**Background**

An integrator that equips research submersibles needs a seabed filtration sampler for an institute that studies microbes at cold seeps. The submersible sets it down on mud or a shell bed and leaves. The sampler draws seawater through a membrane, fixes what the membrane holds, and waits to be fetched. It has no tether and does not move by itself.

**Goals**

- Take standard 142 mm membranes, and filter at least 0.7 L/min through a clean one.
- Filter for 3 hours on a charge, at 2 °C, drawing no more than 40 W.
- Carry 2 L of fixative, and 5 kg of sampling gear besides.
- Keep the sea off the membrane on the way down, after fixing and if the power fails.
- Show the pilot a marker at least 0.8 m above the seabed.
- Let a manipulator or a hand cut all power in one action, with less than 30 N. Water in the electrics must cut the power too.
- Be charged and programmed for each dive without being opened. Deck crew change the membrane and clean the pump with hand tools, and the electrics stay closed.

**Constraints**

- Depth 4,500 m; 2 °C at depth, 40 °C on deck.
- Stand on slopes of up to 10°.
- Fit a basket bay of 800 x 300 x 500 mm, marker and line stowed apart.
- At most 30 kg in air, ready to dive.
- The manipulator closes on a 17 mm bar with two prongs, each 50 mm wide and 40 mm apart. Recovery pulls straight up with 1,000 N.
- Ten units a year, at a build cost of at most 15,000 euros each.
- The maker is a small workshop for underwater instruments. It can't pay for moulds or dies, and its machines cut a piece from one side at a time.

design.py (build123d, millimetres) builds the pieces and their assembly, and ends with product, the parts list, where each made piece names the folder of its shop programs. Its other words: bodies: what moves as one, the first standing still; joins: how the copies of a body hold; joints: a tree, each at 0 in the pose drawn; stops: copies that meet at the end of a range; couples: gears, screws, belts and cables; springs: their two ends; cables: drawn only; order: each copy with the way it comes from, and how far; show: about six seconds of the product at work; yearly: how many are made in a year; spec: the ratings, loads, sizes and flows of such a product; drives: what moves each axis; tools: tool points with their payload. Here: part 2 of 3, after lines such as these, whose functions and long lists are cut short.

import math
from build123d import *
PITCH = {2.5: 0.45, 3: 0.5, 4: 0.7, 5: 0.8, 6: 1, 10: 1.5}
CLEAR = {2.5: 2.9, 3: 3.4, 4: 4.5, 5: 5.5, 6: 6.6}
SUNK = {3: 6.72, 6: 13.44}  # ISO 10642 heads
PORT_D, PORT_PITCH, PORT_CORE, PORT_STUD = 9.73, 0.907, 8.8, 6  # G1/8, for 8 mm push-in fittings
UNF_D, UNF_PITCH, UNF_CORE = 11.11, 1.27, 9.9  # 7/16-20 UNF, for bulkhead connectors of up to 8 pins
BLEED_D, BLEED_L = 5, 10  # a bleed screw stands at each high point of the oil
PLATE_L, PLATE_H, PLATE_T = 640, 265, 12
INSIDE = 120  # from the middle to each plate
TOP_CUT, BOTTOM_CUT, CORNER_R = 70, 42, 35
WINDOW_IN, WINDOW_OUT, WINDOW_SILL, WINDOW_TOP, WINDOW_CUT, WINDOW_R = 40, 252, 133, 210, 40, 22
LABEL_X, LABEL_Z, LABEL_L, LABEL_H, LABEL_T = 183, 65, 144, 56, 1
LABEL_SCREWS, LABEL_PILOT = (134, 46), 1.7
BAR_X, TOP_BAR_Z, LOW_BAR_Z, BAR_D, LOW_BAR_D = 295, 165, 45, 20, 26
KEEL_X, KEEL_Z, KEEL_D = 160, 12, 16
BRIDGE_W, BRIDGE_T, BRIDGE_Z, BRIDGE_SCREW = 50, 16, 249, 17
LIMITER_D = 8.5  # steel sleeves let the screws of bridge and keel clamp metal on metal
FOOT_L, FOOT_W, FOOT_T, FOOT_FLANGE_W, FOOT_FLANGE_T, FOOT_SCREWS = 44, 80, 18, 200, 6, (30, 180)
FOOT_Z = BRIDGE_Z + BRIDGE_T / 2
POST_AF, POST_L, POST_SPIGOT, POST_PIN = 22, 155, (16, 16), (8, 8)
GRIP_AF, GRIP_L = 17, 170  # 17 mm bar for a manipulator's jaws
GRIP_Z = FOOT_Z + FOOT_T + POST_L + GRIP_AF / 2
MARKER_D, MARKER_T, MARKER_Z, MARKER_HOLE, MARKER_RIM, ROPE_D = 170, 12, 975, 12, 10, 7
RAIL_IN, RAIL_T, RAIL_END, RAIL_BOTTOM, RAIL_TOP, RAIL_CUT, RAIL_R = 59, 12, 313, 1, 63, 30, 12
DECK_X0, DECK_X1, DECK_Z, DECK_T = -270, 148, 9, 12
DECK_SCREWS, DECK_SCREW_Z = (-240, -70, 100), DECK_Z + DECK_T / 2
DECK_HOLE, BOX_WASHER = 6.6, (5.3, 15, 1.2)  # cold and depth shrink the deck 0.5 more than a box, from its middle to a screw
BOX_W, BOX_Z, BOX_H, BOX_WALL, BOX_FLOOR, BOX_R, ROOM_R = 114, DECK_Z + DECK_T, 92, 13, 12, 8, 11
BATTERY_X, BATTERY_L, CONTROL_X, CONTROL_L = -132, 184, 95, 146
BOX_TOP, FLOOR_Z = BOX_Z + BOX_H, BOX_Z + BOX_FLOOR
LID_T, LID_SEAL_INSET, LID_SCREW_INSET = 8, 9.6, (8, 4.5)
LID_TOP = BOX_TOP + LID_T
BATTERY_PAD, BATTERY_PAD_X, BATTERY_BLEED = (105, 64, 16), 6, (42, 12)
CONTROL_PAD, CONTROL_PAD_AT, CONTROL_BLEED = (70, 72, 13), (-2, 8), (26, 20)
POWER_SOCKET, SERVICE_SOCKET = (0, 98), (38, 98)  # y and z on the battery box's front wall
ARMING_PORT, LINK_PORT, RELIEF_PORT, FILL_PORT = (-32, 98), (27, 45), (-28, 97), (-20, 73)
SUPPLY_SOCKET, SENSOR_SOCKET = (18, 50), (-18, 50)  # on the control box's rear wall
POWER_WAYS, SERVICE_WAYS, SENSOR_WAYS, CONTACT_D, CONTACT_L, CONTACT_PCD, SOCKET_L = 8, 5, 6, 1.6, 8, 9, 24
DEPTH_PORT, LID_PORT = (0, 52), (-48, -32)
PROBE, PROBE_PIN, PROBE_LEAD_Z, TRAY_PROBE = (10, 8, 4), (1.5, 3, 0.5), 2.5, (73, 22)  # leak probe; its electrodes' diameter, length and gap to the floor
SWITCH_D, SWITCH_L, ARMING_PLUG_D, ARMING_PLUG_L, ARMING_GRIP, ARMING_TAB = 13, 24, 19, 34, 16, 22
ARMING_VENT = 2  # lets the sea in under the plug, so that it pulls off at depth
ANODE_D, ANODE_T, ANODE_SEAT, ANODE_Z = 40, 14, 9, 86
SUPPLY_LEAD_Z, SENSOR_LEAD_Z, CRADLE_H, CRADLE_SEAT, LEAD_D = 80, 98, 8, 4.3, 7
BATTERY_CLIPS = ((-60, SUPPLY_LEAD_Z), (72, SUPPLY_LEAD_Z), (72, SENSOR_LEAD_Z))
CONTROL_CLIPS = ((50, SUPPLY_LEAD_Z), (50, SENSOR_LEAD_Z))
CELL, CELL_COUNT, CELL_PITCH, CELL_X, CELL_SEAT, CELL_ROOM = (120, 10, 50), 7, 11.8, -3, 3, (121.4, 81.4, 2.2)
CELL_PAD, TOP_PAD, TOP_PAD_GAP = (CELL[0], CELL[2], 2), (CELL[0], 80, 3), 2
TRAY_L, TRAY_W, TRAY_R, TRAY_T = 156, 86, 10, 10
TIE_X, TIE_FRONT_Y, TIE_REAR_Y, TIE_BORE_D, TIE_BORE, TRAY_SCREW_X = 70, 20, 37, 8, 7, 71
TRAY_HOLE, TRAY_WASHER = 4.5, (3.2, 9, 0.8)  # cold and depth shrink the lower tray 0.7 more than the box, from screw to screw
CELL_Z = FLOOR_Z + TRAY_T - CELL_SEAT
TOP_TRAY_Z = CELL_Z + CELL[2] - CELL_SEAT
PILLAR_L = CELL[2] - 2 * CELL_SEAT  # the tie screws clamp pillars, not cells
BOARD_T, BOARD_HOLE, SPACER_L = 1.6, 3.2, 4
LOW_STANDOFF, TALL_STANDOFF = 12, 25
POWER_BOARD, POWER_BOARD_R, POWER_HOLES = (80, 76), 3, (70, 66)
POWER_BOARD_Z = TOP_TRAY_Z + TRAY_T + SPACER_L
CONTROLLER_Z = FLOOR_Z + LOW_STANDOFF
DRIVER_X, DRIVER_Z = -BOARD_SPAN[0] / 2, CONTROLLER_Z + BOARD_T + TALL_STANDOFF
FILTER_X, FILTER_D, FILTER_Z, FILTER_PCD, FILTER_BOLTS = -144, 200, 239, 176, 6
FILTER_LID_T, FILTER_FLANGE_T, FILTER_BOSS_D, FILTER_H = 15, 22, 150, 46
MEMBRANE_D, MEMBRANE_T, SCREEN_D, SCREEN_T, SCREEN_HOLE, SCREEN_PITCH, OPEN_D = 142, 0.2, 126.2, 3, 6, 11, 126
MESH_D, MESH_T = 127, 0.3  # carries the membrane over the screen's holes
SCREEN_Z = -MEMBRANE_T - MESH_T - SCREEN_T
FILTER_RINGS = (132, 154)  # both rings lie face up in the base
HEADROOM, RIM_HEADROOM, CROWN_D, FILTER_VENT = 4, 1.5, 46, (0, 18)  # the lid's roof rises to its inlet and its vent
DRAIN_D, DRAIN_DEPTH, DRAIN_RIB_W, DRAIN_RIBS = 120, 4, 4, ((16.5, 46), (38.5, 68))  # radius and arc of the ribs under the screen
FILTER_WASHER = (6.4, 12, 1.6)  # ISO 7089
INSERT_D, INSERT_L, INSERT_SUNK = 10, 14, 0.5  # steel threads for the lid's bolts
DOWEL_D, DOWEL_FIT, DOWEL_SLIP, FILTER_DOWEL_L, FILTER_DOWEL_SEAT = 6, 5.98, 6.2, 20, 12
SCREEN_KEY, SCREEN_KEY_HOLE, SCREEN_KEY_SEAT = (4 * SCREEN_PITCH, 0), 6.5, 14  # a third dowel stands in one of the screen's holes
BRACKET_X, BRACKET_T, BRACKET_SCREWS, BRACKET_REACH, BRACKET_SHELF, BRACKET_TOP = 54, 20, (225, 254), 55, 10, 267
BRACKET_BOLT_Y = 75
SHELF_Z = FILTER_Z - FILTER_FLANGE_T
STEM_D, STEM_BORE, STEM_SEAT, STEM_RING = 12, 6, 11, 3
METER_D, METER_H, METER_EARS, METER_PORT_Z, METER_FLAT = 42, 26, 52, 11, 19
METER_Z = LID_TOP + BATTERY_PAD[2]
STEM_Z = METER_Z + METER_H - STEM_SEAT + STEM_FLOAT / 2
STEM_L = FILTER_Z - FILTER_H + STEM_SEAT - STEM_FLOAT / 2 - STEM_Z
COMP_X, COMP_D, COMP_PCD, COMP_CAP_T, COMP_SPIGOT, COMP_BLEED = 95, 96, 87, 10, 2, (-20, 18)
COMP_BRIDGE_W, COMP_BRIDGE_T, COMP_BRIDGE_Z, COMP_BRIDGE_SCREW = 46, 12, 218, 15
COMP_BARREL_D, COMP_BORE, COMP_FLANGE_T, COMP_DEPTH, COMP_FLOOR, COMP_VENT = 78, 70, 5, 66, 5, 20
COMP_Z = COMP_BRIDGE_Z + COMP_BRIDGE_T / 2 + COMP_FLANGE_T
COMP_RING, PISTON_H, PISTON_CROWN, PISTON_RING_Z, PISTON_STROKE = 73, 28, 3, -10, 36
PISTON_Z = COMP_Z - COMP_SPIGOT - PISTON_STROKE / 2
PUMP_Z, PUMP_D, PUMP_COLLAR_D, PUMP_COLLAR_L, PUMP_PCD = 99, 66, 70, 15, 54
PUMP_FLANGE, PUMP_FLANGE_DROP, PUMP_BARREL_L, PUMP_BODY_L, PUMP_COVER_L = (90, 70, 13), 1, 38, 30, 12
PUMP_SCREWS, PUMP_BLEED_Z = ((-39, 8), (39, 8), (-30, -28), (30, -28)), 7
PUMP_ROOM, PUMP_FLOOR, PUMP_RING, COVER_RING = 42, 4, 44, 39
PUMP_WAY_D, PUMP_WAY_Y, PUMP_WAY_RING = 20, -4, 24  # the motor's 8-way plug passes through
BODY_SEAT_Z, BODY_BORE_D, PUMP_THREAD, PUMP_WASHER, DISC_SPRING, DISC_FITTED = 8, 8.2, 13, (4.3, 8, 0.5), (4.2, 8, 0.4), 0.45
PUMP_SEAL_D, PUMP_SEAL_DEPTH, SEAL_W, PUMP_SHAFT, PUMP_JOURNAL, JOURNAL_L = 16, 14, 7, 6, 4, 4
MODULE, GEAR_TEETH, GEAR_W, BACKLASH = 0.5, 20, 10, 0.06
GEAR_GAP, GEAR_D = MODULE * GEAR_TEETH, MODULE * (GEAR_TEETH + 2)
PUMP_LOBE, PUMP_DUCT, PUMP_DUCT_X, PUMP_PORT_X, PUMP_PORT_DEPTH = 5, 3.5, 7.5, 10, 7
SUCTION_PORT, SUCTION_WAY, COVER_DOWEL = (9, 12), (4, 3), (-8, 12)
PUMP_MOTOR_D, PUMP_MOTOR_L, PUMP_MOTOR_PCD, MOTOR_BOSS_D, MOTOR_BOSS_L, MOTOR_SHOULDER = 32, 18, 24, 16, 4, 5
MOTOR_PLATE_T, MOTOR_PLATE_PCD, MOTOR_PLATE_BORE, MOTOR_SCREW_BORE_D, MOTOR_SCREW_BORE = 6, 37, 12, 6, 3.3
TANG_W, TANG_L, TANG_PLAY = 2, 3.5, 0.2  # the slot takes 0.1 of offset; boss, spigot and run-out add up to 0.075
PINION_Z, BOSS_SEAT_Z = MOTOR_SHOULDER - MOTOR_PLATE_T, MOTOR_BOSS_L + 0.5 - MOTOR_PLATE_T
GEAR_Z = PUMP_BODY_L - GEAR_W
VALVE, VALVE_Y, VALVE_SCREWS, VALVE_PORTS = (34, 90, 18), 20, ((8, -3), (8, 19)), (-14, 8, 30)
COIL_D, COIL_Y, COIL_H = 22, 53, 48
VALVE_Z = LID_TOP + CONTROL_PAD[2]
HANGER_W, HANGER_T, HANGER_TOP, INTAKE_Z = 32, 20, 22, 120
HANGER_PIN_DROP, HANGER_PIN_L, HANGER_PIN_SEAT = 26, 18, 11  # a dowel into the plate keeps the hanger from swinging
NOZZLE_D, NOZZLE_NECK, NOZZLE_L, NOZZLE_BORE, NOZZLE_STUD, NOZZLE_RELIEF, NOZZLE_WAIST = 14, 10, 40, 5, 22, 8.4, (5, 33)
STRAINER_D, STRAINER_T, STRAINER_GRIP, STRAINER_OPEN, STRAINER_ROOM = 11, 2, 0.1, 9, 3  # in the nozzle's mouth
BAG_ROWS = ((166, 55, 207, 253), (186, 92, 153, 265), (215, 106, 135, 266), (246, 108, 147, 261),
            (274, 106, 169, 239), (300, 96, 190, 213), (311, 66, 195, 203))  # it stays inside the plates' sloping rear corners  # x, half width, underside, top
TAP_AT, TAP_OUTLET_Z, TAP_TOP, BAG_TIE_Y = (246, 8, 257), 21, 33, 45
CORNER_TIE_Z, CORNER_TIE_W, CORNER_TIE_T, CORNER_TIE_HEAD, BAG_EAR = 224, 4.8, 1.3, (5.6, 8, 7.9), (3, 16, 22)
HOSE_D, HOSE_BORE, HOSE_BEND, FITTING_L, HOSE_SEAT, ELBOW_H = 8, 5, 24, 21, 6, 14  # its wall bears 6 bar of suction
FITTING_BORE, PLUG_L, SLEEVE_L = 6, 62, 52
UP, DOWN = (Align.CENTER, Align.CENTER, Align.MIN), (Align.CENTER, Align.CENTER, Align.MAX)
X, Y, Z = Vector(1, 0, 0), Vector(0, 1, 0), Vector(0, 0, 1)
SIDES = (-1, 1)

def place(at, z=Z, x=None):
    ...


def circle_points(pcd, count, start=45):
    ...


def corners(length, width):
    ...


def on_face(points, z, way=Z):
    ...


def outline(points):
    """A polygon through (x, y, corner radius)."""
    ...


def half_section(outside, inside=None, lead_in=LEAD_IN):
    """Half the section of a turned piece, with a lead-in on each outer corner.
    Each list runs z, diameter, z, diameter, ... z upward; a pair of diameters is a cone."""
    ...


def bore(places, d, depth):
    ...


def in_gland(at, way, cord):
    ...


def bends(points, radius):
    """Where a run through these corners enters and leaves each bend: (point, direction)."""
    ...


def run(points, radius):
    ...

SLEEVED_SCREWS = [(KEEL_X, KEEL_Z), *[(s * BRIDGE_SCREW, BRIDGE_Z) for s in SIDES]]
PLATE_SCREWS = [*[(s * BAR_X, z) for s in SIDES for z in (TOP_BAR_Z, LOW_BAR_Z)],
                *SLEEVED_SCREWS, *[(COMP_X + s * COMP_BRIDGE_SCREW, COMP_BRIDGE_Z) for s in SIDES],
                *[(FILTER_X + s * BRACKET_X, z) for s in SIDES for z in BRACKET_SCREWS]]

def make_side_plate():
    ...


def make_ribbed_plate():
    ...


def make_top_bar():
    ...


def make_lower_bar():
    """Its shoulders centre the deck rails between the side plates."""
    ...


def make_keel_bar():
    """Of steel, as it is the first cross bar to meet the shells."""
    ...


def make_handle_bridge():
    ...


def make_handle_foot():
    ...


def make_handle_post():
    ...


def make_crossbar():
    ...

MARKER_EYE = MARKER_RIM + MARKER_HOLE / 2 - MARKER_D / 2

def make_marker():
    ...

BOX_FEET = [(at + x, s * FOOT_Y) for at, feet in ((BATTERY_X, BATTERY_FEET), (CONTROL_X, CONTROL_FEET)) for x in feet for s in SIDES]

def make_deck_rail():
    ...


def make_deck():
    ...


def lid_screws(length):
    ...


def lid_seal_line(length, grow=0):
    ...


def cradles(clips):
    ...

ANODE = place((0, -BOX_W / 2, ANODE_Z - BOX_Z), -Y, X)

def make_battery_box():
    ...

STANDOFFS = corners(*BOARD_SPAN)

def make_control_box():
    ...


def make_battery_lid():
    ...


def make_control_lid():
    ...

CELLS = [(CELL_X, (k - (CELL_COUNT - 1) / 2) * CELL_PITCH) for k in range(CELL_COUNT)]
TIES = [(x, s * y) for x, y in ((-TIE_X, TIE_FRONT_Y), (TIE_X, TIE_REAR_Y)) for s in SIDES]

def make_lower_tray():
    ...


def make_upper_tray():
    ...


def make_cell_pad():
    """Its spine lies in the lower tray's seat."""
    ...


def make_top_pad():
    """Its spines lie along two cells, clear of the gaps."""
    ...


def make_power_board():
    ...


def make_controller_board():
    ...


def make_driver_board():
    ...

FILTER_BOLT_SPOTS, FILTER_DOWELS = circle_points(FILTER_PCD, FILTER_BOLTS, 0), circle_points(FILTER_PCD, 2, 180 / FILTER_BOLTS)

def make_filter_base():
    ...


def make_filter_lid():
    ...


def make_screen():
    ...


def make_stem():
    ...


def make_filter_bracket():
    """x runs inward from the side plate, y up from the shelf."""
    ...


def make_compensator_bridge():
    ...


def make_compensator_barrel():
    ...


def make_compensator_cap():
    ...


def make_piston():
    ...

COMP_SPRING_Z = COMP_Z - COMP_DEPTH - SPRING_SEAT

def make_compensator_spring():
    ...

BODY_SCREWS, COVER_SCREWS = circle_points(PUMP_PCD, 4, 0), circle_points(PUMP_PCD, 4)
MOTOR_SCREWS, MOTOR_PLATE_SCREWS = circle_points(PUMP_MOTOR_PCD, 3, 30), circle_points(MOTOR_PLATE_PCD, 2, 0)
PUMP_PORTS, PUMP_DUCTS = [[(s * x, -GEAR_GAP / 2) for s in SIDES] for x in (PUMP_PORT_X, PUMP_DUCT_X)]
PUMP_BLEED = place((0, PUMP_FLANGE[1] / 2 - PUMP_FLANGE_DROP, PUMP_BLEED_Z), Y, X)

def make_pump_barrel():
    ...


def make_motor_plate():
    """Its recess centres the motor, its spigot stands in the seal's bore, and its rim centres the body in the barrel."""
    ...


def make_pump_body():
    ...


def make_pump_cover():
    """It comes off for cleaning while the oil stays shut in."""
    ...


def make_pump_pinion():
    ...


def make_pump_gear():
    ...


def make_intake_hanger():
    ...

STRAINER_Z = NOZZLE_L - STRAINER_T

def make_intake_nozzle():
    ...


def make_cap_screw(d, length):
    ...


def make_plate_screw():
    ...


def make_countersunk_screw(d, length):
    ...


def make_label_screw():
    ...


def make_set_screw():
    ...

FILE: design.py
def plain_round(outside, inside=None, edge=0):
    with BuildPart() as part:
        revolve(half_section(outside, inside, edge), Axis.Z)
    return part.part


def make_washer(hole, outside, thickness):
    return plain_round([0, outside, thickness], [0, hole, thickness])


def make_disc_springs():
    """Two, rim to rim, drawn as they are pressed."""
    hole, outside, t = DISC_SPRING
    cone = DISC_FITTED - t
    section = [(hole, 0), (outside, cone), (outside, 2 * DISC_FITTED - cone), (hole, 2 * DISC_FITTED), (hole, DISC_FITTED + cone), (outside - 1, DISC_FITTED), (hole, t)]
    with BuildPart() as pair:
        revolve(Face(Wire.make_polygon([(d / 2, 0, z) for d, z in section])), Axis.Z)
    return pair.part


def make_o_ring(ring, cord):
    with BuildPart() as seal:
        Torus((ring + cord) / 2, cord / 2)
    return seal.part


def make_lid_seal(length):
    path = lid_seal_line(length).outer_wire()
    with BuildPart() as seal:
        with BuildSketch(Plane(origin=path @ 0, z_dir=path % 0)):
            Circle(1)
        sweep(path=path)
    return seal.part


def make_lip_seal(shaft, seat):
    """Its open side, at +z, faces the oil."""
    r, h, w = shaft / 2, (seat - shaft) / 2, SEAL_W
    case = [(0.93, 0), (1, 0.1), (1, 0.9), (0.93, 1), (0.76, 1), (0.72, 0.95), (0.72, 0.28)]
    lip = [(0.3, 0.28), (0.25, 0.42), (0.3, 0.56), (0.4, 0.66), (0.36, 0.88), (0.3, 0.95), (0.23, 0.95), (0, 0.72), (0.205, 0.28), (0.22, 0)]
    with BuildPart() as seal:
        revolve(Face(Wire.make_polygon([(r + a * h, 0, b * w) for a, b in case] + [(r + a * w, 0, b * w) for a, b in lip])), Axis.Z)
    return seal.part


def make_standoff(length):
    with BuildPart() as standoff:
        with BuildSketch():
            RegularPolygon(2.75, 6, major_radius=False)
        extrude(amount=length)
        Cylinder(1.5, 6, align=DOWN)
        bore(on_face([(0, 0)], length), 3, 5)
    return standoff.part


def make_pump_motor():
    face = -MOTOR_PLATE_T
    with BuildPart() as motor:
        revolve(half_section([face - PUMP_MOTOR_L, PUMP_MOTOR_D, face, MOTOR_BOSS_D - 0.05, face + MOTOR_BOSS_L]), Axis.Z)
        bore(on_face([(0, 0)], face + MOTOR_BOSS_L), 4.2, 9)
        bore(on_face(MOTOR_SCREWS, face), 3, 6)
    return motor.part


def make_pump_motor_shaft():
    with BuildPart() as shaft:
        revolve(half_section([PINION_Z - 10, 4, PINION_Z - 0.3]), Axis.Z)
        with Locations((0, 0, PINION_Z - 2)):
            Box(3.4, TANG_W, 2 + TANG_L - 0.3, align=UP)
    return shaft.part


def make_cell():
    with BuildPart() as cell:
        with BuildSketch():
            RectangleRounded(CELL[0], CELL[1], 3.5)
        extrude(amount=CELL[2])
        with Locations(*[(CELL[0] / 2, 0, CELL[2] / 2 + s * 10) for s in SIDES]):
            Box(4, 2, 8)  # tabs
    return cell.part


def hexagon(across, height):
    with BuildSketch() as nut:
        RegularPolygon(across / 2, 6, major_radius=False)
    extrude(nut.sketch, height)


def make_fitting():
    with BuildPart() as fitting:
        revolve(half_section([-PORT_STUD, PORT_D, 0, 13.6, FITTING_L - 3, 12, FITTING_L]), Axis.Z)
        hexagon(14, 6)
        bore(on_face([(0, 0)], FITTING_L), HOSE_D, FITTING_L - HOSE_SEAT)
        bore(on_face([(0, 0)], FITTING_L), FITTING_BORE, FITTING_L + PORT_STUD)
    return fitting.part


def make_elbow():
    mouth = [place((FITTING_L, 0, ELBOW_H), X)]
    with BuildPart() as elbow:
        revolve(half_section([-PORT_STUD, PORT_D, 0, 12, 6, 13.8, ELBOW_H + 7]), Axis.Z)
        hexagon(14, 5)
        with Locations(*mouth):
            Cylinder(6, FITTING_L, align=DOWN)
        bore(mouth, HOSE_D, FITTING_L - HOSE_SEAT)
        bore(mouth, FITTING_BORE, FITTING_L)
        bore([place((0, 0, -PORT_STUD), -Z)], FITTING_BORE + 0.4, PORT_STUD + ELBOW_H + 4)
    return elbow.part


def make_port_part(length, way):
    """Relief valve, check valve, fill coupling or sensor capsule on a G1/8 stud."""
    with BuildPart() as part:
        revolve(half_section([-PORT_STUD, PORT_D, 0, 13, length]), Axis.Z)
        hexagon(14, 6)
        bore(on_face([(0, 0)], length), 4, way)
    return part.part


def make_bleed_screw():
    with BuildPart() as screw:
        Cylinder(BLEED_D / 2, BLEED_L, align=DOWN)
        hexagon(8, 4)
    return screw.part


def make_arming_switch():
    with BuildPart() as switch:
        revolve(half_section([-PORT_STUD, PORT_D, 0, SWITCH_D, SWITCH_L]), Axis.Z)
        hexagon(14, 6)
    return switch.part


def make_arming_plug():
    """A rubber cap with a magnet in its end and a tab to pull it by."""
    mouth = SWITCH_L - ARMING_GRIP
    with BuildPart() as plug:
        revolve(half_section([mouth, ARMING_PLUG_D, ARMING_PLUG_L], [mouth, SWITCH_D - 0.3, SWITCH_L, 0, ARMING_PLUG_L]), Axis.Z)
        with BuildSketch(Plane.YZ):
            with Locations((0, ARMING_PLUG_L + ARMING_TAB / 2 - 3)):
                RectangleRounded(ARMING_PLUG_D - 3, ARMING_TAB + 6, 6)
            with Locations((0, ARMING_PLUG_L + ARMING_TAB - 8)):
                Circle(4, mode=Mode.SUBTRACT)
        extrude(amount=2.5, both=True)
        bore([place((0, ARMING_PLUG_D / 2, SWITCH_L), Y)], ARMING_VENT, ARMING_PLUG_D)
    return plug.part


def make_anode():
    return plain_round([0, (ANODE_D, ANODE_D - 4), ANODE_T], [0, CLEAR[4], ANODE_SEAT, 9, ANODE_T])


def make_cable_clip():
    with BuildPart() as clip:
        Box(14, LEAD_D + 4, CRADLE_H + LEAD_D / 2, align=UP)
        with Locations(place((0, 0, CRADLE_H), X)):
            Cylinder(LEAD_D / 2, 14, mode=Mode.SUBTRACT)
        with Locations((0, 0, CRADLE_H)):
            Box(14, LEAD_D - 1.5, LEAD_D, align=UP, mode=Mode.SUBTRACT)
        revolve(half_section([0, CLEAR[3], CRADLE_SEAT - 1.66, (CLEAR[3], SUNK[3]), CRADLE_SEAT, 7.2, CRADLE_H + LEAD_D], lead_in=0), Axis.Z, mode=Mode.SUBTRACT)
    return clip.part


def contacts(ways, male, facing):
    """Pins or holes in the mating face. One place in their ring is blank, so a plug goes in one way only."""
    spots = on_face(circle_points(CONTACT_PCD, ways + 1)[:ways], SOCKET_L, facing)
    if male:
        with Locations(*spots):
            Cylinder(CONTACT_D / 2, CONTACT_L, align=UP)
    else:
        bore(spots, CONTACT_D, CONTACT_L + 1)


def make_round_socket(ways, male=False):
    with BuildPart() as socket:
        revolve(half_section([-BOX_WALL, UNF_D, 0, 15.5, SOCKET_L]), Axis.Z)
        hexagon(16, 6)
        contacts(ways, male, Z)
    return socket.part


def make_round_plug(length, ways, male=True):
    with BuildPart() as plug:
        revolve(half_section([SOCKET_L, 15.5, 44, 12, 48, (12, 9), length], lead_in=0), Axis.Z)
        contacts(ways, male, -Z)
    return plug.part


def make_leak_probe():
    """Its lead leaves at +x."""
    d, length, gap = PROBE_PIN
    with BuildPart() as probe:
        Box(*PROBE, align=UP)
        with Locations(*[place((-PROBE[0] / 2, s * d, gap + d / 2), -X) for s in SIDES]):
            Cylinder(d / 2, length, align=UP)
        bore(on_face([(0, 0)], PROBE[2]), CLEAR[3], PROBE[2])
    return probe.part


def make_strainer():
    """Its thin drawn rim gives as it is pressed in."""
    with BuildPart() as strainer:
        revolve(half_section([0, STRAINER_D + STRAINER_GRIP, STRAINER_T], [0, 0, 0.4, STRAINER_D - 0.7, STRAINER_T], 0.2), Axis.Z)
        with BuildSketch():
            with GridLocations(1.5, 1.5, 6, 6):
                Rectangle(1.1, 1.1)
            Circle(STRAINER_OPEN / 2 - 0.2, mode=Mode.INTERSECT)
        extrude(amount=STRAINER_T, mode=Mode.SUBTRACT)
    return strainer.part


def make_locking_sleeve():
    return plain_round([7, 20, SLEEVE_L - 6, (20, 14), SLEEVE_L], [7, 15.5, 44, 12, SLEEVE_L])


def make_flow_meter():
    with BuildPart() as meter:
        revolve(half_section([0, METER_D, METER_H]), Axis.Z)
        with BuildSketch():
            SlotCenterToCenter(METER_EARS, 10, rotation=90)
        extrude(amount=4)
        split(bisect_by=Plane.YZ.offset(METER_FLAT), keep=Keep.BOTTOM)
        bore(on_face([(0, s * METER_EARS / 2) for s in SIDES], 4), CLEAR[4], 4)
        bore(on_face([(0, 0)], METER_H), STEM_D, STEM_SEAT)
        bore(on_face([(0, 0)], METER_H), STEM_BORE + 1, METER_H - 6)
        bore([place((METER_FLAT, 0, METER_PORT_Z), X)], PORT_D, 8)
        bore([place((METER_FLAT, 0, METER_PORT_Z), X)], FITTING_BORE, METER_FLAT)
    return meter.part


def make_valve():
    """Drawn at rest: the intake is shut and the filter is joined to the bag. Switched on, it joins the filter to the intake instead."""
    length, width, high = VALVE
    ports = [place((-length / 2, y, high / 2), -X) for y in VALVE_PORTS]
    with BuildPart() as valve:
        with Locations((0, VALVE_Y, 0)):
            Box(length, width, high, align=UP)
        with BuildSketch(Plane.XY.offset(high)):
            with Locations((0, COIL_Y)):
                RegularPolygon(COIL_D / 2 + 0.5, 6, major_radius=False)
        extrude(amount=6)
        with Locations((0, COIL_Y, high)):
            Cylinder(COIL_D / 2, COIL_H, align=UP)
        fillet(valve.edges().sort_by(Axis.Z)[-1], 2)
        bore(ports, PORT_D, 8)
        bore(ports, 5, 15)
        bore([place((-3, VALVE_PORTS[2] + 3, high / 2), Y)], 5.4, VALVE_PORTS[2] - VALVE_PORTS[1] + 6)
        bore(on_face(VALVE_SCREWS, high), CLEAR[4], high)
    return valve.part


def pillow(rows, wall):
    sections = []
    for k, (x, half, low, top) in enumerate(rows):
        x += wall * ((k == 0) - (k == len(rows) - 1))
        full = lambda v: math.copysign(abs(v) ** 0.8, v)
        ring = [(x, (half - wall) * full(c), (low + top) / 2 + ((top - low) / 2 - wall) * full(s)) for c, s in circle_points(2, 16, 11.25)]
        sections.append(Face(Wire([Edge.make_spline(ring, periodic=True, parameters=list(range(17)))])))
    return sections


# A tie goes round each plate's rear corner, from the window's slanted edge to the plate's: x along it, y outward from the plate's inner face
CORNER_SUMS = (WINDOW_OUT + WINDOW_TOP - WINDOW_CUT, PLATE_L / 2 + PLATE_H - TOP_CUT)
CORNER_WEB = (CORNER_SUMS[1] - CORNER_SUMS[0]) / math.sqrt(2)
CORNER_TIES = [place((sum(CORNER_SUMS) / 2 - CORNER_TIE_Z, s * INSIDE, CORNER_TIE_Z), (Z - X) * s, X + Z) for s in SIDES]


def make_corner_tie():
    end, ear = CORNER_WEB / 2, BAG_EAR[0] / 2
    loop = lambda t: outline([(-end - t, PLATE_T + t, t), (-end - t, -t, t), (-ear, -4 - t, 0), (ear, -4 - t, 0), (end + t, -t, t), (end + t, PLATE_T + t, t)])
    with BuildPart() as tie:
        extrude(loop(CORNER_TIE_T), CORNER_TIE_W / 2, both=True)
        extrude(loop(0), CORNER_TIE_W, both=True, mode=Mode.SUBTRACT)
        with Locations((end + CORNER_TIE_HEAD[0] / 2, PLATE_T / 2)):
            Box(*CORNER_TIE_HEAD)
    return tie.part


def make_bag():
    outside, inside = pillow(BAG_ROWS, 0), pillow(BAG_ROWS, 1.5)
    with BuildPart() as bag:
        loft(outside)
        with Locations((BAR_X, 0, TOP_BAR_Z + BAR_D / 2)):  # a welded seam with two slots
            Box(3, 2 * BAG_TIE_Y + 24, 32, align=UP)
            with Locations(*[(0, s * BAG_TIE_Y, 4) for s in SIDES]):
                Box(3, 8.4, 4, align=UP, mode=Mode.SUBTRACT)
        with Locations(*[at * Pos(0, -0.5 - BAG_EAR[2] / 2) for at in CORNER_TIES]):  # an ear on each side
            Box(BAG_EAR[0], BAG_EAR[2], BAG_EAR[1])
        with Locations(*[at * Pos(0, -5) for at in CORNER_TIES]):
            Box(BAG_EAR[0], 2, CORNER_TIE_W + 1, mode=Mode.SUBTRACT)
        loft(inside, mode=Mode.SUBTRACT)
        bore([place(Vector(TAP_AT) + Z * 10)], 18, 20)
    return bag.part


def make_bag_tie():
    """Drawn tight round the top bar and through the bag's seam."""
    r = BAR_D / 2
    loop = lambda t: outline([(-r - t, -r - t, r + t - 0.02), (r + t, -r - t, r + t - 0.02), (r + t, r / 2 + t / 2, r + t),
                              (1.5 + t / 2, r + 4 + t, 0), (-1.5 - t / 2, r + 4 + t, 0), (-r - t, r / 2 + t / 2, r + t)])
    with BuildPart() as tie:
        extrude(loop(1.5), 4, both=True)
        extrude(loop(0), 6, both=True, mode=Mode.SUBTRACT)
    return tie.part


def make_bag_tap():
    mouth = [place((-FITTING_L, 0, TAP_OUTLET_Z), -X)]
    with BuildPart() as tap:
        revolve(half_section([-5, 18, TAP_TOP + 6]), Axis.Z)
        with Locations(*mouth):
            Cylinder(6, FITTING_L, align=DOWN)
        with Locations(place((0, -4, TAP_TOP + 1), -Y)):
            Cylinder(13, 14, align=UP)
        fillet(tap.edges().filter_by(GeomType.CIRCLE).sort_by(Axis.Y)[0], 3)
        bore([place((0, -18, TAP_TOP + 1), -Y)], 9, 2)
        bore(mouth, HOSE_D, FITTING_L - HOSE_SEAT)
        bore(mouth, FITTING_BORE, FITTING_L)
        bore([place((0, 0, -5), -Z)], 8, TAP_OUTLET_Z + 10)
    return tap.part


def make_hose(points):
    path = run([Vector(p) - Vector(points[0]) for p in points], HOSE_BEND)
    with BuildPart() as hose:
        with BuildSketch(Plane(origin=path @ 0, z_dir=path % 0)):
            Circle(HOSE_D / 2)
            Circle(HOSE_BORE / 2, mode=Mode.SUBTRACT)
        sweep(path=path)
    return hose.part


def make_rope():
    """A hitch round the post under the crossbar, the free length, and an eye with a knot at the marker."""
    r, hitch = ROPE_D / 2, -GRIP_AF / 2 - ROPE_D / 2
    turn, eye = POST_AF / 2 + r + 0.5, MARKER_Z - GRIP_Z + MARKER_EYE - 9.5
    lower, upper = 32, eye - 19
    waves = [(0, 0, lower + 6), (4, 0, 110), (1, 0, 200), (6, 0, 285), (0, 0, 370), (0, 0, upper - 6)]
    strands = [run([(0, s * turn, hitch + 3.5), (0, s * (turn - 1), 12), (0, s * 4, lower - 4)], 14) for s in SIDES]
    strands += [Wire([Edge.make_spline(waves)]), run([(6, 0, upper), (25, -3, upper - 3), (62, 0, upper + 6)], 30)]
    with BuildPart() as rope:
        with Locations((0, 0, hitch)):
            Torus(turn, r)
        with Locations(*[(0, s * turn, hitch + 1) for s in SIDES]):
            Sphere(5.1)
        with Locations((0, 0, lower), (0, 0, upper)):
            Sphere(10, rotation=(0, 90, 20))
        for path in strands:
            with BuildSketch(Plane(origin=path @ 0, z_dir=path % 0)):
                Circle(r)
            sweep(path=path)
        with Locations(place((0, 0, eye), X, Z)):
            Torus(12, r)
    return rope.part


def make_data_plate():
    with BuildPart() as label:
        with BuildSketch():
            RectangleRounded(LABEL_L, LABEL_H, 3)
        extrude(amount=LABEL_T)
        bore(on_face(corners(*LABEL_SCREWS), LABEL_T), 2.4, LABEL_T)
    return label.part


# ---- Where the units stand
def in_unit(unit, points, z, way=Z):
    return [unit * spot for spot in on_face(points, z, way)]


BATTERY, CONTROL = Location((BATTERY_X, 0, BOX_Z)), Location((CONTROL_X, 0, BOX_Z))
BATTERY_FRONT, BATTERY_REAR = BATTERY_X - BATTERY_L / 2, BATTERY_X + BATTERY_L / 2
CONTROL_FRONT, CONTROL_REAR = CONTROL_X - CONTROL_L / 2, CONTROL_X + CONTROL_L / 2
FILTER, COMP = Location((FILTER_X, 0, FILTER_Z)), Location((COMP_X, 0, COMP_Z))
PUMP = place((CONTROL_REAR, 0, PUMP_Z), X, Y)
PUMP_BODY = PUMP * Pos(0, 0, PUMP_BARREL_L)
PUMP_COVER = PUMP_BODY * Pos(0, 0, PUMP_BODY_L)
PUMP_END = CONTROL_REAR + PUMP_BARREL_L + PUMP_BODY_L + PUMP_COVER_L
SPRUNG_SCREWS = in_unit(PUMP_BODY, BODY_SCREWS, BODY_SEAT_Z) + in_unit(PUMP_COVER, COVER_SCREWS, PUMP_COVER_L)
SPRUNG_HEAD = Pos(0, 0, PUMP_WASHER[2] + 2 * DISC_FITTED)
INTAKE_Y, VALVE_PORT_Z = HANGER_T / 2 - INSIDE, VALVE_Z + VALVE[2] / 2
HANGER = place((-BAR_X, INTAKE_Y, TOP_BAR_Z), -Y, X)
CHANNEL_Y = BOX_W / 2 + CRADLE_H  # leads run in clips along the boxes
CRADLES = [BATTERY * at for at in cradles(BATTERY_CLIPS)] + [CONTROL * at for at in cradles(CONTROL_CLIPS)]
BLEEDS = [BATTERY * Pos(*BATTERY_BLEED, BOX_H + LID_T + BATTERY_PAD[2]), CONTROL * Pos(*CONTROL_BLEED, BOX_H + LID_T + CONTROL_PAD[2]),
          PUMP * PUMP_BLEED, COMP * Pos(*COMP_BLEED, COMP_CAP_T), FILTER * Pos(*FILTER_VENT, FILTER_LID_T)]
PROBES = [place((BATTERY_X + TRAY_PROBE[0], TRAY_PROBE[1], FLOOR_Z + TRAY_T), Z, -Y), place((CONTROL_X, 0, FLOOR_Z), Z, -X)]
NOZZLE = place((-BAR_X - HANGER_W / 2, INTAKE_Y, INTAKE_Z), -X)
ARMING = place((BATTERY_FRONT, *ARMING_PORT), -X, Y)

FITTINGS = [place((HANGER_W / 2 - BAR_X, INTAKE_Y, INTAKE_Z), X, Y),
            *[place((CONTROL_X - VALVE[0] / 2, y, VALVE_PORT_Z), -X, Y) for y in VALVE_PORTS],
            place((FILTER_X + METER_FLAT, 0, METER_Z + METER_PORT_Z), X, Y),
            place((CONTROL_X + LID_PORT[0], LID_PORT[1], LID_TOP)),
            place((BATTERY_REAR, *LINK_PORT), X, Y), place((CONTROL_FRONT, *LINK_PORT), -X, Y)]
ELBOWS = [place((FILTER_X, 0, FILTER_Z + FILTER_LID_T), Z, -X),
          place((PUMP_END, PUMP_PORT_X, PUMP_Z - GEAR_GAP / 2), X, (0, 3, 1)),
          place((COMP_X, 0, COMP_Z + COMP_CAP_T), Z, (*LID_PORT, 0))]
ROUND_SOCKETS = [*[place((BATTERY_FRONT, *spot), -X, Y) for spot in (POWER_SOCKET, SERVICE_SOCKET)],
                 *[place((CONTROL_REAR, *spot), X, Y) for spot in (SUPPLY_SOCKET, SENSOR_SOCKET)]]


def straight(k, out=HOSE_SEAT):
    return (FITTINGS[k] * Pos(0, 0, out)).position


def angled(k, out=HOSE_SEAT):
    return (ELBOWS[k] * Pos(out, 0, ELBOW_H)).position


def plugged(k, out=0):
    return (ROUND_SOCKETS[k] * Pos(0, 0, PLUG_L + out)).position


TAP_OUT = Vector(TAP_AT) + Z * TAP_OUTLET_Z
HOSES = {"Intake hose": [straight(0), straight(0, 250), straight(1, 94), straight(1)],
         "Bag hose": [TAP_OUT - X * HOSE_SEAT, TAP_OUT - X * 50, (125, TAP_AT[1], 268), straight(2, 47) + Z * 130, straight(2, 47), straight(2)],
         "Filter hose": [straight(3), straight(3, 74), (-22, 88, 150), (-268, 88, 150), (-300, 0, 232), angled(0, 96), angled(0)],
         "Pump hose": [straight(4), straight(4, 96), (-25, 100, 122), angled(1, 95), angled(1)],
         "Compensator hose": [angled(2), angled(2, math.hypot(*LID_PORT)), straight(5)],
         "Link hose": [straight(6), straight(7)]}

if __name__ == "__main__":
    top_bar, lower_bar, rail, bracket = make_top_bar(), make_lower_bar(), make_deck_rail(), make_filter_bracket()
    spacer, low_standoff, tall_standoff = make_washer(3.2, 6, SPACER_L), make_standoff(LOW_STANDOFF), make_standoff(TALL_STANDOFF)
    cell, cell_pad, pillar, fitting, elbow = make_cell(), make_cell_pad(), make_washer(4.3, 7, PILLAR_L), make_fitting(), make_elbow()
    leak_probe, sleeve, cable_clip, tray_washer = make_leak_probe(), make_locking_sleeve(), make_cable_clip(), make_washer(*TRAY_WASHER)
    stem_ring, bleed_screw, anode, bag_tie, corner_tie = make_o_ring(9.5, 1.5), make_bleed_screw(), make_anode(), make_bag_tie(), make_corner_tie()
    plate_screw, label_screw, limiter = make_plate_screw(), make_label_screw(), make_washer(6.4, LIMITER_D, PLATE_T)
    box_washer, pump_washer, filter_washer, disc_springs = make_washer(*BOX_WASHER), make_washer(*PUMP_WASHER), make_washer(*FILTER_WASHER), make_disc_springs()
    insert, filter_dowel = plain_round([-INSERT_L, INSERT_D, 0], [-INSERT_L, 6, 0]), plain_round([0, DOWEL_D, FILTER_DOWEL_L], edge=0.6)
    cap = {size: make_cap_screw(*size) for size in ((2.5, 12), (3, 6), (3, 8), (3, 10), (3, 16), (4, 12), (4, 16), (4, 20), (4, 25), (4, 55), (5, 20), (5, 25), (6, 30))}
    sunk = {size: make_countersunk_screw(*size) for size in ((3, 12), (6, 20))}
    hose = {name: make_hose(points) for name, points in HOSES.items()}
    assembly = Compound(children=[
        place((0, -INSIDE, 0), -Y, X) * make_ribbed_plate(),  # Ribbed plate-1
        place((0, INSIDE + PLATE_T, 0), -Y, X) * make_side_plate(),  # Side plate-1
        place((LABEL_X, -INSIDE - PLATE_T, LABEL_Z), -Y, X) * make_data_plate(),  # Data plate-1
        *[place((LABEL_X + x, -INSIDE - PLATE_T - LABEL_T, LABEL_Z + z), -Y, X) * label_screw for x, z in corners(*LABEL_SCREWS)],  # Label screw
        *[place((x, s * (INSIDE + PLATE_T), z), Y * s, X) * plate_screw for s in SIDES for x, z in PLATE_SCREWS],  # Plate screw
        *[place((x, s * INSIDE, z), Y * s, X) * limiter for s in SIDES for x, z in SLEEVED_SCREWS],  # Limiter

        *[place((s * BAR_X, 0, TOP_BAR_Z), Y, X) * top_bar for s in SIDES],  # Top bar
        *[place((s * BAR_X, 0, LOW_BAR_Z), Y, X) * lower_bar for s in SIDES],  # Lower bar
        place((KEEL_X, 0, KEEL_Z), Y, X) * make_keel_bar(),  # Keel bar-1
        Location((0, 0, BRIDGE_Z)) * make_handle_bridge(),  # Handle bridge-1
        Location((0, 0, FOOT_Z)) * make_handle_foot(),  # Handle foot-1
        Location((0, 0, FOOT_Z + FOOT_T)) * make_handle_post(),  # Handle post-1
        Location((0, 0, GRIP_Z)) * make_crossbar(),  # Crossbar-1
        *[spot * sunk[6, 20] for spot in on_face(corners(*FOOT_SCREWS), FOOT_Z + FOOT_FLANGE_T)],  # Foot screw
        Location((0, 0, GRIP_Z)) * make_rope(),  # Rope-1
        place((0, MARKER_T / 2, MARKER_Z), -Y, X) * make_marker(),  # Marker-1

        *[place((0, y, 0), -Y, X) * rail for y in (-RAIL_IN, RAIL_IN + RAIL_T)],  # Deck rail
        Location((0, 0, DECK_Z)) * make_deck(),  # Deck-1
        *[place((x, s * (RAIL_IN + RAIL_T), DECK_SCREW_Z), Y * s, X) * plate_screw for s in SIDES for x in DECK_SCREWS],  # Deck screw

        BATTERY * make_battery_box(),  # Battery box-1
        BATTERY * in_gland((0, 0, BOX_H), Z, 2) * make_lid_seal(BATTERY_L),  # Battery seal-1
        BATTERY * Pos(0, 0, BOX_H) * make_battery_lid(),  # Battery lid-1
        BATTERY * Pos(0, 0, BOX_FLOOR) * make_lower_tray(),  # Lower tray-1
        *[Location((BATTERY_X + s * TRAY_SCREW_X, 0, FLOOR_Z + TRAY_T)) * tray_washer for s in SIDES],  # Tray washer
        *[Location((BATTERY_X + s * TRAY_SCREW_X, 0, FLOOR_Z + TRAY_T + TRAY_WASHER[2])) * cap[3, 16] for s in SIDES],  # Tray screw
        *[Location((BATTERY_X + x, y, CELL_Z)) * cell for x, y in CELLS],  # Cell
        *[place((BATTERY_X + x, y + (CELL_PITCH + CELL_PAD[2]) / 2, CELL_Z + CELL_PAD[1] / 2), -Y, X) * cell_pad for x, y in CELLS[:-1]],  # Cell pad
        place((BATTERY_X + CELL_X, 0, CELL_Z + CELL[2] + (TOP_PAD_GAP - TOP_PAD[2]) / 2)) * make_top_pad(),  # Top pad-1
        *[Location((BATTERY_X + x, y, TOP_TRAY_Z - PILLAR_L)) * pillar for x, y in TIES],  # Tray pillar
        Location((BATTERY_X, 0, TOP_TRAY_Z)) * make_upper_tray(),  # Upper tray-1
        *[Location((BATTERY_X + x, y, TOP_TRAY_Z + TRAY_T - TIE_BORE)) * cap[4, 55] for x, y in TIES],  # Tie screw
        *[Location((BATTERY_X + x, y, POWER_BOARD_Z - SPACER_L)) * spacer for x, y in corners(*POWER_HOLES)],  # Spacer
        Location((BATTERY_X, 0, POWER_BOARD_Z)) * make_power_board(),  # Power board-1
        *[Location((BATTERY_X + x, y, POWER_BOARD_Z + BOARD_T)) * cap[3, 10] for x, y in corners(*POWER_HOLES)],  # Power board screw
        *[at * leak_probe for at in PROBES],  # Leak probe
        *[at * Pos(0, 0, PROBE[2]) * cap[3, 10] for at in PROBES],  # Probe screw
        ROUND_SOCKETS[0] * make_round_socket(POWER_WAYS),  # Power socket-1
        ROUND_SOCKETS[0] * make_round_plug(PLUG_L, POWER_WAYS),  # Power plug-1
        ROUND_SOCKETS[1] * make_round_socket(SERVICE_WAYS),  # Service socket-1
        ROUND_SOCKETS[1] * make_round_plug(SLEEVE_L, SERVICE_WAYS),  # Dummy plug-1
        ROUND_SOCKETS[2] * make_round_socket(POWER_WAYS, male=True),  # Supply socket-1
        ROUND_SOCKETS[2] * make_round_plug(PLUG_L, POWER_WAYS, male=False),  # Supply plug-1
        ROUND_SOCKETS[3] * make_round_socket(SENSOR_WAYS),  # Round socket-1
        ROUND_SOCKETS[3] * make_round_plug(PLUG_L, SENSOR_WAYS),  # Lead plug-1
        *[at * sleeve for at in ROUND_SOCKETS],  # Locking sleeve
        ARMING * make_arming_switch(),  # Arming switch-1
        ARMING * make_arming_plug(),  # Arming plug-1
        CONTROL * make_control_box(),  # Control box-1
        CONTROL * in_gland((0, 0, BOX_H), Z, 2) * make_lid_seal(CONTROL_L),  # Control seal-1
        CONTROL * Pos(0, 0, BOX_H) * make_control_lid(),  # Control lid-1
        *[spot * cap[4, 16] for at, length in ((BATTERY, BATTERY_L), (CONTROL, CONTROL_L)) for spot in in_unit(at, lid_screws(length), BOX_H + LID_T)],  # Lid screw
        *[spot * box_washer for spot in on_face(BOX_FEET, DECK_Z, -Z)],  # Box washer
        *[spot * cap[5, 25] for spot in on_face(BOX_FEET, DECK_Z - BOX_WASHER[2], -Z)],  # Box screw
        *[Location((CONTROL_X + x, y, FLOOR_Z)) * low_standoff for x, y in STANDOFFS],  # Low standoff
        Location((CONTROL_X, 0, CONTROLLER_Z)) * make_controller_board(),  # Controller board-1
        *[Location((CONTROL_X + x, y, CONTROLLER_Z + BOARD_T)) * tall_standoff for x, y in STANDOFFS[:2]],  # Tall standoff
        Location((CONTROL_X + DRIVER_X, 0, DRIVER_Z)) * make_driver_board(),  # Driver board-1
        *[Location((CONTROL_X + x, y, (DRIVER_Z if x == DRIVER_X else CONTROLLER_Z) + BOARD_T)) * cap[3, 6] for x, y in STANDOFFS],  # Board screw
        *[at * ANODE * anode for at in (BATTERY, CONTROL)],  # Anode
        *[at * ANODE * Pos(0, 0, ANODE_SEAT) * cap[4, 16] for at in (BATTERY, CONTROL)],  # Anode screw
        *[at * bleed_screw for at in BLEEDS],  # Bleed screw
        place((BATTERY_REAR, *RELIEF_PORT), X, Y) * make_port_part(13, 3),  # Relief valve-1
        place((CONTROL_FRONT, *DEPTH_PORT), -X, Y) * make_port_part(20, 6),  # Depth sensor-1
        place((BATTERY_FRONT, *FILL_PORT), -X, Y) * make_port_part(24, 10),  # Fill coupling-1
        *[at * cable_clip for at in CRADLES],  # Cable clip
        *[at * Pos(0, 0, CRADLE_SEAT) * sunk[3, 12] for at in CRADLES],  # Clip screw

        FILTER * make_filter_base(),  # Filter base-1
        FILTER * Pos(0, 0, SCREEN_Z) * make_screen(),  # Screen-1
        FILTER * Pos(0, 0, -MEMBRANE_T) * plain_round([-MESH_T, MESH_D, 0]),  # Mesh-1
        FILTER * plain_round([-MEMBRANE_T, MEMBRANE_D, 0]),  # Membrane-1
        FILTER * make_filter_lid(),  # Filter lid-1
        FILTER * in_gland((0, 0, -MEMBRANE_T), Z, 2.5) * make_o_ring(FILTER_RINGS[0], 2.5),  # Membrane ring-1
        FILTER * in_gland((0, 0, 0), Z, 2.5) * make_o_ring(FILTER_RINGS[1], 2.5),  # Filter ring-1
        *[spot * insert for spot in in_unit(FILTER, FILTER_BOLT_SPOTS, -INSERT_SUNK)],  # Filter insert
        *[spot * filter_dowel for spot in in_unit(FILTER, FILTER_DOWELS, -FILTER_DOWEL_SEAT) + in_unit(FILTER, [SCREEN_KEY], SCREEN_Z - DRAIN_DEPTH - SCREEN_KEY_SEAT)],  # Filter dowel
        *[spot * filter_washer for spot in in_unit(FILTER, FILTER_BOLT_SPOTS, FILTER_LID_T)],  # Filter washer
        *[spot * cap[6, 30] for spot in in_unit(FILTER, FILTER_BOLT_SPOTS, FILTER_LID_T + FILTER_WASHER[2])],  # Filter bolt
        *[place((FILTER_X + i * BRACKET_X, s * INSIDE, SHELF_Z), X * -s, Y * -s) * bracket for i in SIDES for s in SIDES],  # Filter bracket
        *[spot * cap[5, 20] for spot in in_unit(FILTER, corners(2 * BRACKET_X, 2 * BRACKET_BOLT_Y), -FILTER_FLANGE_T - BRACKET_SHELF, -Z)],  # Bracket screw
        Location((FILTER_X, 0, STEM_Z)) * make_stem(),  # Stem-1
        *[Location((FILTER_X, 0, STEM_Z + z)) * stem_ring for z in (STEM_RING, STEM_L - STEM_RING)],  # Stem ring
        Location((FILTER_X, 0, METER_Z)) * make_flow_meter(),  # Flow meter-1
        *[Location((FILTER_X, s * METER_EARS / 2, METER_Z + 4)) * cap[4, 12] for s in SIDES],  # Meter screw
        Location((CONTROL_X, 0, VALVE_Z)) * make_valve(),  # Valve-1
        *[Location((CONTROL_X + x, y, VALVE_Z + VALVE[2])) * cap[4, 25] for x, y in VALVE_SCREWS],  # Valve screw
        HANGER * make_intake_hanger(),  # Intake hanger-1
        HANGER * Pos(0, -HANGER_PIN_DROP, HANGER_T / 2 - HANGER_PIN_SEAT) * plain_round([0, DOWEL_D, HANGER_PIN_L], edge=0.6),  # Hanger pin-1
        Location((-BAR_X, INTAKE_Y, TOP_BAR_Z + HANGER_TOP)) * make_set_screw(),  # Set screw-1
        NOZZLE * make_intake_nozzle(),  # Intake nozzle-1
        NOZZLE * Pos(0, 0, STRAINER_Z) * make_strainer(),  # Strainer-1
        Location((0, 0, 0)) * make_bag(),  # Bag-1
        Location(TAP_AT) * make_bag_tap(),  # Bag tap-1
        *[place((BAR_X, s * BAG_TIE_Y, TOP_BAR_Z), -Y, X) * bag_tie for s in SIDES],  # Bag tie
        *[at * corner_tie for at in CORNER_TIES],  # Corner tie

        PUMP * make_pump_barrel(),  # Pump barrel-1
        PUMP * in_gland((0, PUMP_WAY_Y, 0), -Z, 1.5) * make_o_ring(PUMP_WAY_RING, 1.5),  # Flange ring-1
        *[spot * cap[4, 20] for spot in in_unit(PUMP, PUMP_SCREWS, PUMP_FLANGE[2])],  # Flange screw
        PUMP_BODY * make_pump_body(),  # Pump body-1
        PUMP_BODY * in_gland((0, 0, 0), Z, 1.5) * make_o_ring(PUMP_RING, 1.5),  # Pump ring-1
        PUMP_COVER * in_gland((0, 0, 0), Z, 1.5) * make_o_ring(COVER_RING, 1.5),  # Cover ring-1
        PUMP_BODY * place((0, 0, PUMP_SEAL_DEPTH), -Z) * make_lip_seal(PUMP_SHAFT, PUMP_SEAL_D),  # Pump seal-1
        PUMP_BODY * make_pump_motor(),  # Pump motor-1
        PUMP_BODY * make_pump_motor_shaft(),  # Pump motor shaft-1
        PUMP_BODY * make_motor_plate(),  # Motor plate-1
        *[spot * cap[3, 8] for spot in in_unit(PUMP_BODY, MOTOR_SCREWS, -MOTOR_SCREW_BORE)],  # Pump motor screw
        *[spot * cap[2.5, 12] for spot in in_unit(PUMP_BODY, MOTOR_PLATE_SCREWS, -MOTOR_PLATE_T, -Z)],  # Motor plate screw
        PUMP_BODY * make_pump_pinion(),  # Pump pinion-1
        PUMP_BODY * Pos(0, -GEAR_GAP, 0) * Rot(0, 0, 180 / GEAR_TEETH) * make_pump_gear(),  # Pump gear-1
        PUMP_BODY * Pos(0, -GEAR_GAP, GEAR_Z - JOURNAL_L) * plain_round([0, PUMP_JOURNAL, GEAR_W + 2 * JOURNAL_L], edge=0.4),  # Gear pin-1
        PUMP_COVER * make_pump_cover(),  # Pump cover-1
        PUMP_COVER * Pos(*COVER_DOWEL, -JOURNAL_L) * plain_round([0, PUMP_JOURNAL, 2 * JOURNAL_L], edge=0.4),  # Cover pin-1
        *[spot * pump_washer for spot in SPRUNG_SCREWS],  # Pump washer
        *[spot * Pos(0, 0, PUMP_WASHER[2]) * disc_springs for spot in SPRUNG_SCREWS],  # Disc springs
        *[spot * SPRUNG_HEAD * cap[4, 20] for spot in SPRUNG_SCREWS[:4]],  # Pump screw
        *[spot * SPRUNG_HEAD * cap[4, 25] for spot in SPRUNG_SCREWS[4:]],  # Cover screw
        PUMP_COVER * Pos(*PUMP_PORTS[0], PUMP_COVER_L) * make_port_part(22, 28),  # Check valve-1
        PUMP_COVER * Pos(*SUCTION_PORT, PUMP_COVER_L) * make_port_part(22, 10),  # Suction valve-1

        Location((COMP_X, 0, COMP_BRIDGE_Z)) * make_compensator_bridge(),  # Compensator bridge-1
        COMP * make_compensator_barrel(),  # Compensator barrel-1
        COMP * make_compensator_cap(),  # Compensator cap-1
        COMP * in_gland((0, 0, 0), -Z, 2) * make_o_ring(COMP_RING, 2),  # Cap ring-1
        *[spot * cap[4, 25] for spot in in_unit(COMP, circle_points(COMP_PCD, 4), COMP_CAP_T)],  # Cap screw
        Location((COMP_X, 0, PISTON_Z)) * make_piston(),  # Piston-1
        Location((COMP_X, 0, PISTON_Z + PISTON_RING_Z)) * make_o_ring(COMP_BORE - 5, 2.5),  # Piston ring-1
        Location((COMP_X, 0, COMP_SPRING_Z)) * make_compensator_spring(),  # Compensator spring-1
        *[at * fitting for at in FITTINGS],  # Fitting
        *[at * elbow for at in ELBOWS],  # Elbow
        Location(HOSES["Intake hose"][0]) * hose["Intake hose"],  # Intake hose-1
        Location(HOSES["Bag hose"][0]) * hose["Bag hose"],  # Bag hose-1
        Location(HOSES["Filter hose"][0]) * hose["Filter hose"],  # Filter hose-1
        Location(HOSES["Pump hose"][0]) * hose["Pump hose"],  # Pump hose-1
        Location(HOSES["Compensator hose"][0]) * hose["Compensator hose"],  # Compensator hose-1
        Location(HOSES["Link hose"][0]) * hose["Link hose"],  # Link hose-1
    ])


# ---- The product
def copies(name, first, last=None):
    return [f"{name}-{k}" for k in range(first, (last or first) + 1)]


def made(name, material, finish, **more):
    return {name: {"folder": name.lower().replace(" ", "_").replace("-", "_"), "material": material, "finish": finish, **more}}


def bought(name, what, material, finish, grams=None, **more):
    return {name: {"bought": what, "material": material, "finish": finish, **({"grams": grams} if grams else {}), **more}}


def thread(male, d, pitch, start, end):
    return {"male": male, "d": d, "pitch": pitch, "from": list(start), "to": list(end)}


def put(what, way=None, travel=40):
    return {"put": [what] if isinstance(what, str) else what, **({"from": list(way), "travel": travel} if way else {})}


def group(name, *steps):
    return {"group": name, "steps": list(steps)}


def laid(what, how):
    return {"put": [what], "in_place": how}


def lead(d, points):
    return {"d": d, "finish": "black rubber", "through": [["frame", list(p), list(way)] for p, way in bends(points, 3.05 * d)]}


ACETAL, STEEL, ALUMINIUM = "acetal (POM)", "stainless steel 316", "aluminium 6061-T6"
BLACK, WHITE, BRIGHT, RUBBER = "black plastic", "white plastic", "stainless steel", "black rubber"
G_STUD = [thread(True, PORT_D, PORT_PITCH, (0, 0, 0), (0, 0, -PORT_STUD))]
UNF_STUD = [thread(True, UNF_D, UNF_PITCH, (0, 0, 0), (0, 0, -BOX_WALL))]
PUMP_MOTOR = "brushless flat motor 32 mm, 24 V, 20 W, 0.04 N m at 1.1 A, Hall sensors, tang shaft, runs in oil"
CONTACTS = "gold-plated brass in neoprene"
BAG = "fixative bag with tap, 2 L"
# All screws are A4. Those in metal take thread locker; those in plastics have a polyamide patch; the filter's bolts have neither
SCREWS = {"Plate screw": "ISO7380 M6x25", "Deck screw": "ISO7380 M6x25", "Foot screw": "ISO10642 M6x20",
          "Tray screw": "ISO4762 M3x16", "Clip screw": "ISO10642 M3x12", "Tie screw": "ISO4762 M4x55", "Lid screw": "ISO4762 M4x16",
          "Box screw": "ISO4762 M5x25", "Board screw": "ISO4762 M3x6", "Probe screw": "ISO4762 M3x10", "Anode screw": "ISO4762 M4x16",
          "Filter bolt": "ISO4762 M6x30", "Filter washer": "ISO7089 M6", "Bracket screw": "ISO4762 M5x20", "Meter screw": "ISO4762 M4x12", "Valve screw": "ISO4762 M4x25",
          "Set screw": "ISO4026 M6x12", "Flange screw": "ISO4762 M4x20", "Pump motor screw": "ISO4762 M3x8", "Motor plate screw": "ISO4762 M2.5x12",
          "Pump screw": "ISO4762 M4x20", "Cover screw": "ISO4762 M4x25", "Cap screw": "ISO4762 M4x25", "Label screw": "TAPPING 2.2x6.5",
          "Gear pin": "ISO2338 4x18", "Cover pin": "ISO2338 4x8", "Filter dowel": "ISO2338 6x20", "Hanger pin": "ISO2338 6x18"}
RINGS = {"Membrane ring": "132x2.5", "Filter ring": "154x2.5", "Stem ring": "9.5x1.5", "Flange ring": "24x1.5",
         "Pump ring": "44x1.5", "Cover ring": "39x1.5", "Cap ring": "73x2", "Piston ring": "65x2.5"}
PIECES = [
    made("Ribbed plate", "HDPE", BLACK), made("Side plate", "HDPE", BLACK), made("Marker", "PP", WHITE),
    *[made(name, ACETAL, BLACK) for name in ("Top bar", "Lower bar", "Deck rail", "Deck", "Filter bracket", "Compensator bridge")],
    made("Intake hanger", ACETAL, BLACK, threads=[thread(False, PORT_D, PORT_PITCH, *[(s * HANGER_W / 2, INTAKE_Z - TOP_BAR_Z, 0) for s in SIDES])]),
    made("Intake nozzle", ALUMINIUM, "black anodised aluminium", threads=[thread(True, PORT_D, PORT_PITCH, (0, 0, -2), (0, 0, -NOZZLE_STUD))]),
    *[made(name, ACETAL, WHITE) for name in ("Lower tray", "Upper tray", "Filter lid", "Compensator cap", "Piston", "Pump body", "Pump cover", "Pump gear")],
    *[made(name, STEEL, BRIGHT) for name in ("Keel bar", "Handle bridge", "Handle foot", "Handle post", "Crossbar", "Screen", "Stem", "Pump pinion", "Data plate")],
    made("Compensator spring", "stainless steel 304", BRIGHT),
    # Threads and the seats of screw heads stay bare, so the screws bond lids, pump barrel, valve and meter to their box and its anode
    *[made(name, ALUMINIUM, "anodised aluminium") for name in ("Battery box", "Battery lid", "Control box", "Control lid", "Pump barrel")],
    made("Motor plate", ALUMINIUM, "aluminium"), made("Filter base", "PC", "clear"), made("Compensator barrel", "PC", "clear"),
    *[made(name, "foam", "dark grey foam") for name in ("Cell pad", "Top pad")],
    *[made(name, "FR4", "green") for name in ("Power board", "Controller board", "Driver board")],
    *[bought(name, size, STEEL, BRIGHT) for name, size in SCREWS.items()],
    bought("Power board screw", "ISO4762 M3x10", "PA6", WHITE),  # nylon, as its tip stands over the cells
    *[bought(name, "ORING " + size, "rubber NBR", RUBBER) for name, size in RINGS.items()],
    bought("Battery seal", "O-ring 155 x 2, NBR, laid in the rim", "rubber NBR", RUBBER, 2), bought("Control seal", "O-ring 131 x 2, NBR, laid in the rim", "rubber NBR", RUBBER, 2),
    bought("Bag tie", "hook-and-loop webbing strap, 8 wide", "webbing", "black", 1, flexible=True),
    bought("Corner tie", "cable tie 4.8 x 200, nylon, 220 N", "PA6", BLACK, 1.45, flexible=True),
    bought("Rope", "laid polypropylene twine, 7 mm", "rope", "yellow", 18, flexible=True),
    bought("Pump seal", "rotary shaft seal 6 x 16 x 7, short lip for 5 bar, nbr", "rubber NBR", RUBBER, 2.5),
    bought("Pump motor", PUMP_MOTOR, "steel", "steel", 66, threads=[thread(False, 3, 0.5, (x, y, -MOTOR_PLATE_T), (x, y, -MOTOR_PLATE_T - 6)) for x, y in MOTOR_SCREWS]),
    bought("Pump motor shaft", PUMP_MOTOR, "steel C45", "steel", 1.1),
    bought("Box washer", "large washer DIN 9021 M5, 5.3 x 15 x 1.2", STEEL, BRIGHT, 1.5),
    bought("Tray washer", "large washer DIN 9021 M3, 3.2 x 9 x 0.8", STEEL, BRIGHT, 0.35),
    bought("Pump washer", "small washer ISO 7092 M4, 4.3 x 8 x 0.5", STEEL, BRIGHT, 0.14),
    bought("Disc springs", "pair of disc springs DIN 2093 A, 8 x 4.2 x 0.4, 210 N, stainless", STEEL, BRIGHT, 0.22, flexible=True),
    bought("Filter insert", "threaded insert M6, outside M10 x 1.5, 14 long", STEEL, BRIGHT, 5,
           threads=[thread(male, d, PITCH[d], (0, 0, 0), (0, 0, -INSERT_L)) for male, d in ((True, INSERT_D), (False, 6))]),
    bought("Bleed screw", "bleed screw M5 x 10, hexagon head, with face O-ring", STEEL, BRIGHT, 3, threads=[thread(True, BLEED_D, PITCH[BLEED_D], (0, 0, 0), (0, 0, -BLEED_L))]),
    bought("Anode", "zinc disc anode 40 x 14, for an M4 screw", "zinc", "zinc", 110),
    bought("Cell", "lithium pouch cell 1050120, 3.7 V, 6.5 Ah, pressure tolerant, with protection and thermistor", "aluminium foil", "aluminium", 128),
    bought("Spacer", "nylon spacer 3.2 x 6 x 4", "PA6", WHITE, 0.1), bought("Tray pillar", "nylon spacer 4.3 x 7 x 44", "PA6", WHITE, 1.2),
    bought("Limiter", "compression limiter sleeve for M6, 6.4 x 8.5 x 12", STEEL, BRIGHT, 2.3),
    bought("Cable clip", "cradle clip for a 7 mm cable, for an M3 countersunk screw", "PA6", BLACK, 1),
    *[bought(name, f"board pillar M3, {length} long, stud 6, nickel-plated", "brass", "nickel", 0.3 + 0.2 * length,
             threads=[thread(True, 3, 0.5, (0, 0, 0), (0, 0, -6)), thread(False, 3, 0.5, (0, 0, length), (0, 0, length - 5))])
      for name, length in (("Low standoff", LOW_STANDOFF), ("Tall standoff", TALL_STANDOFF))],
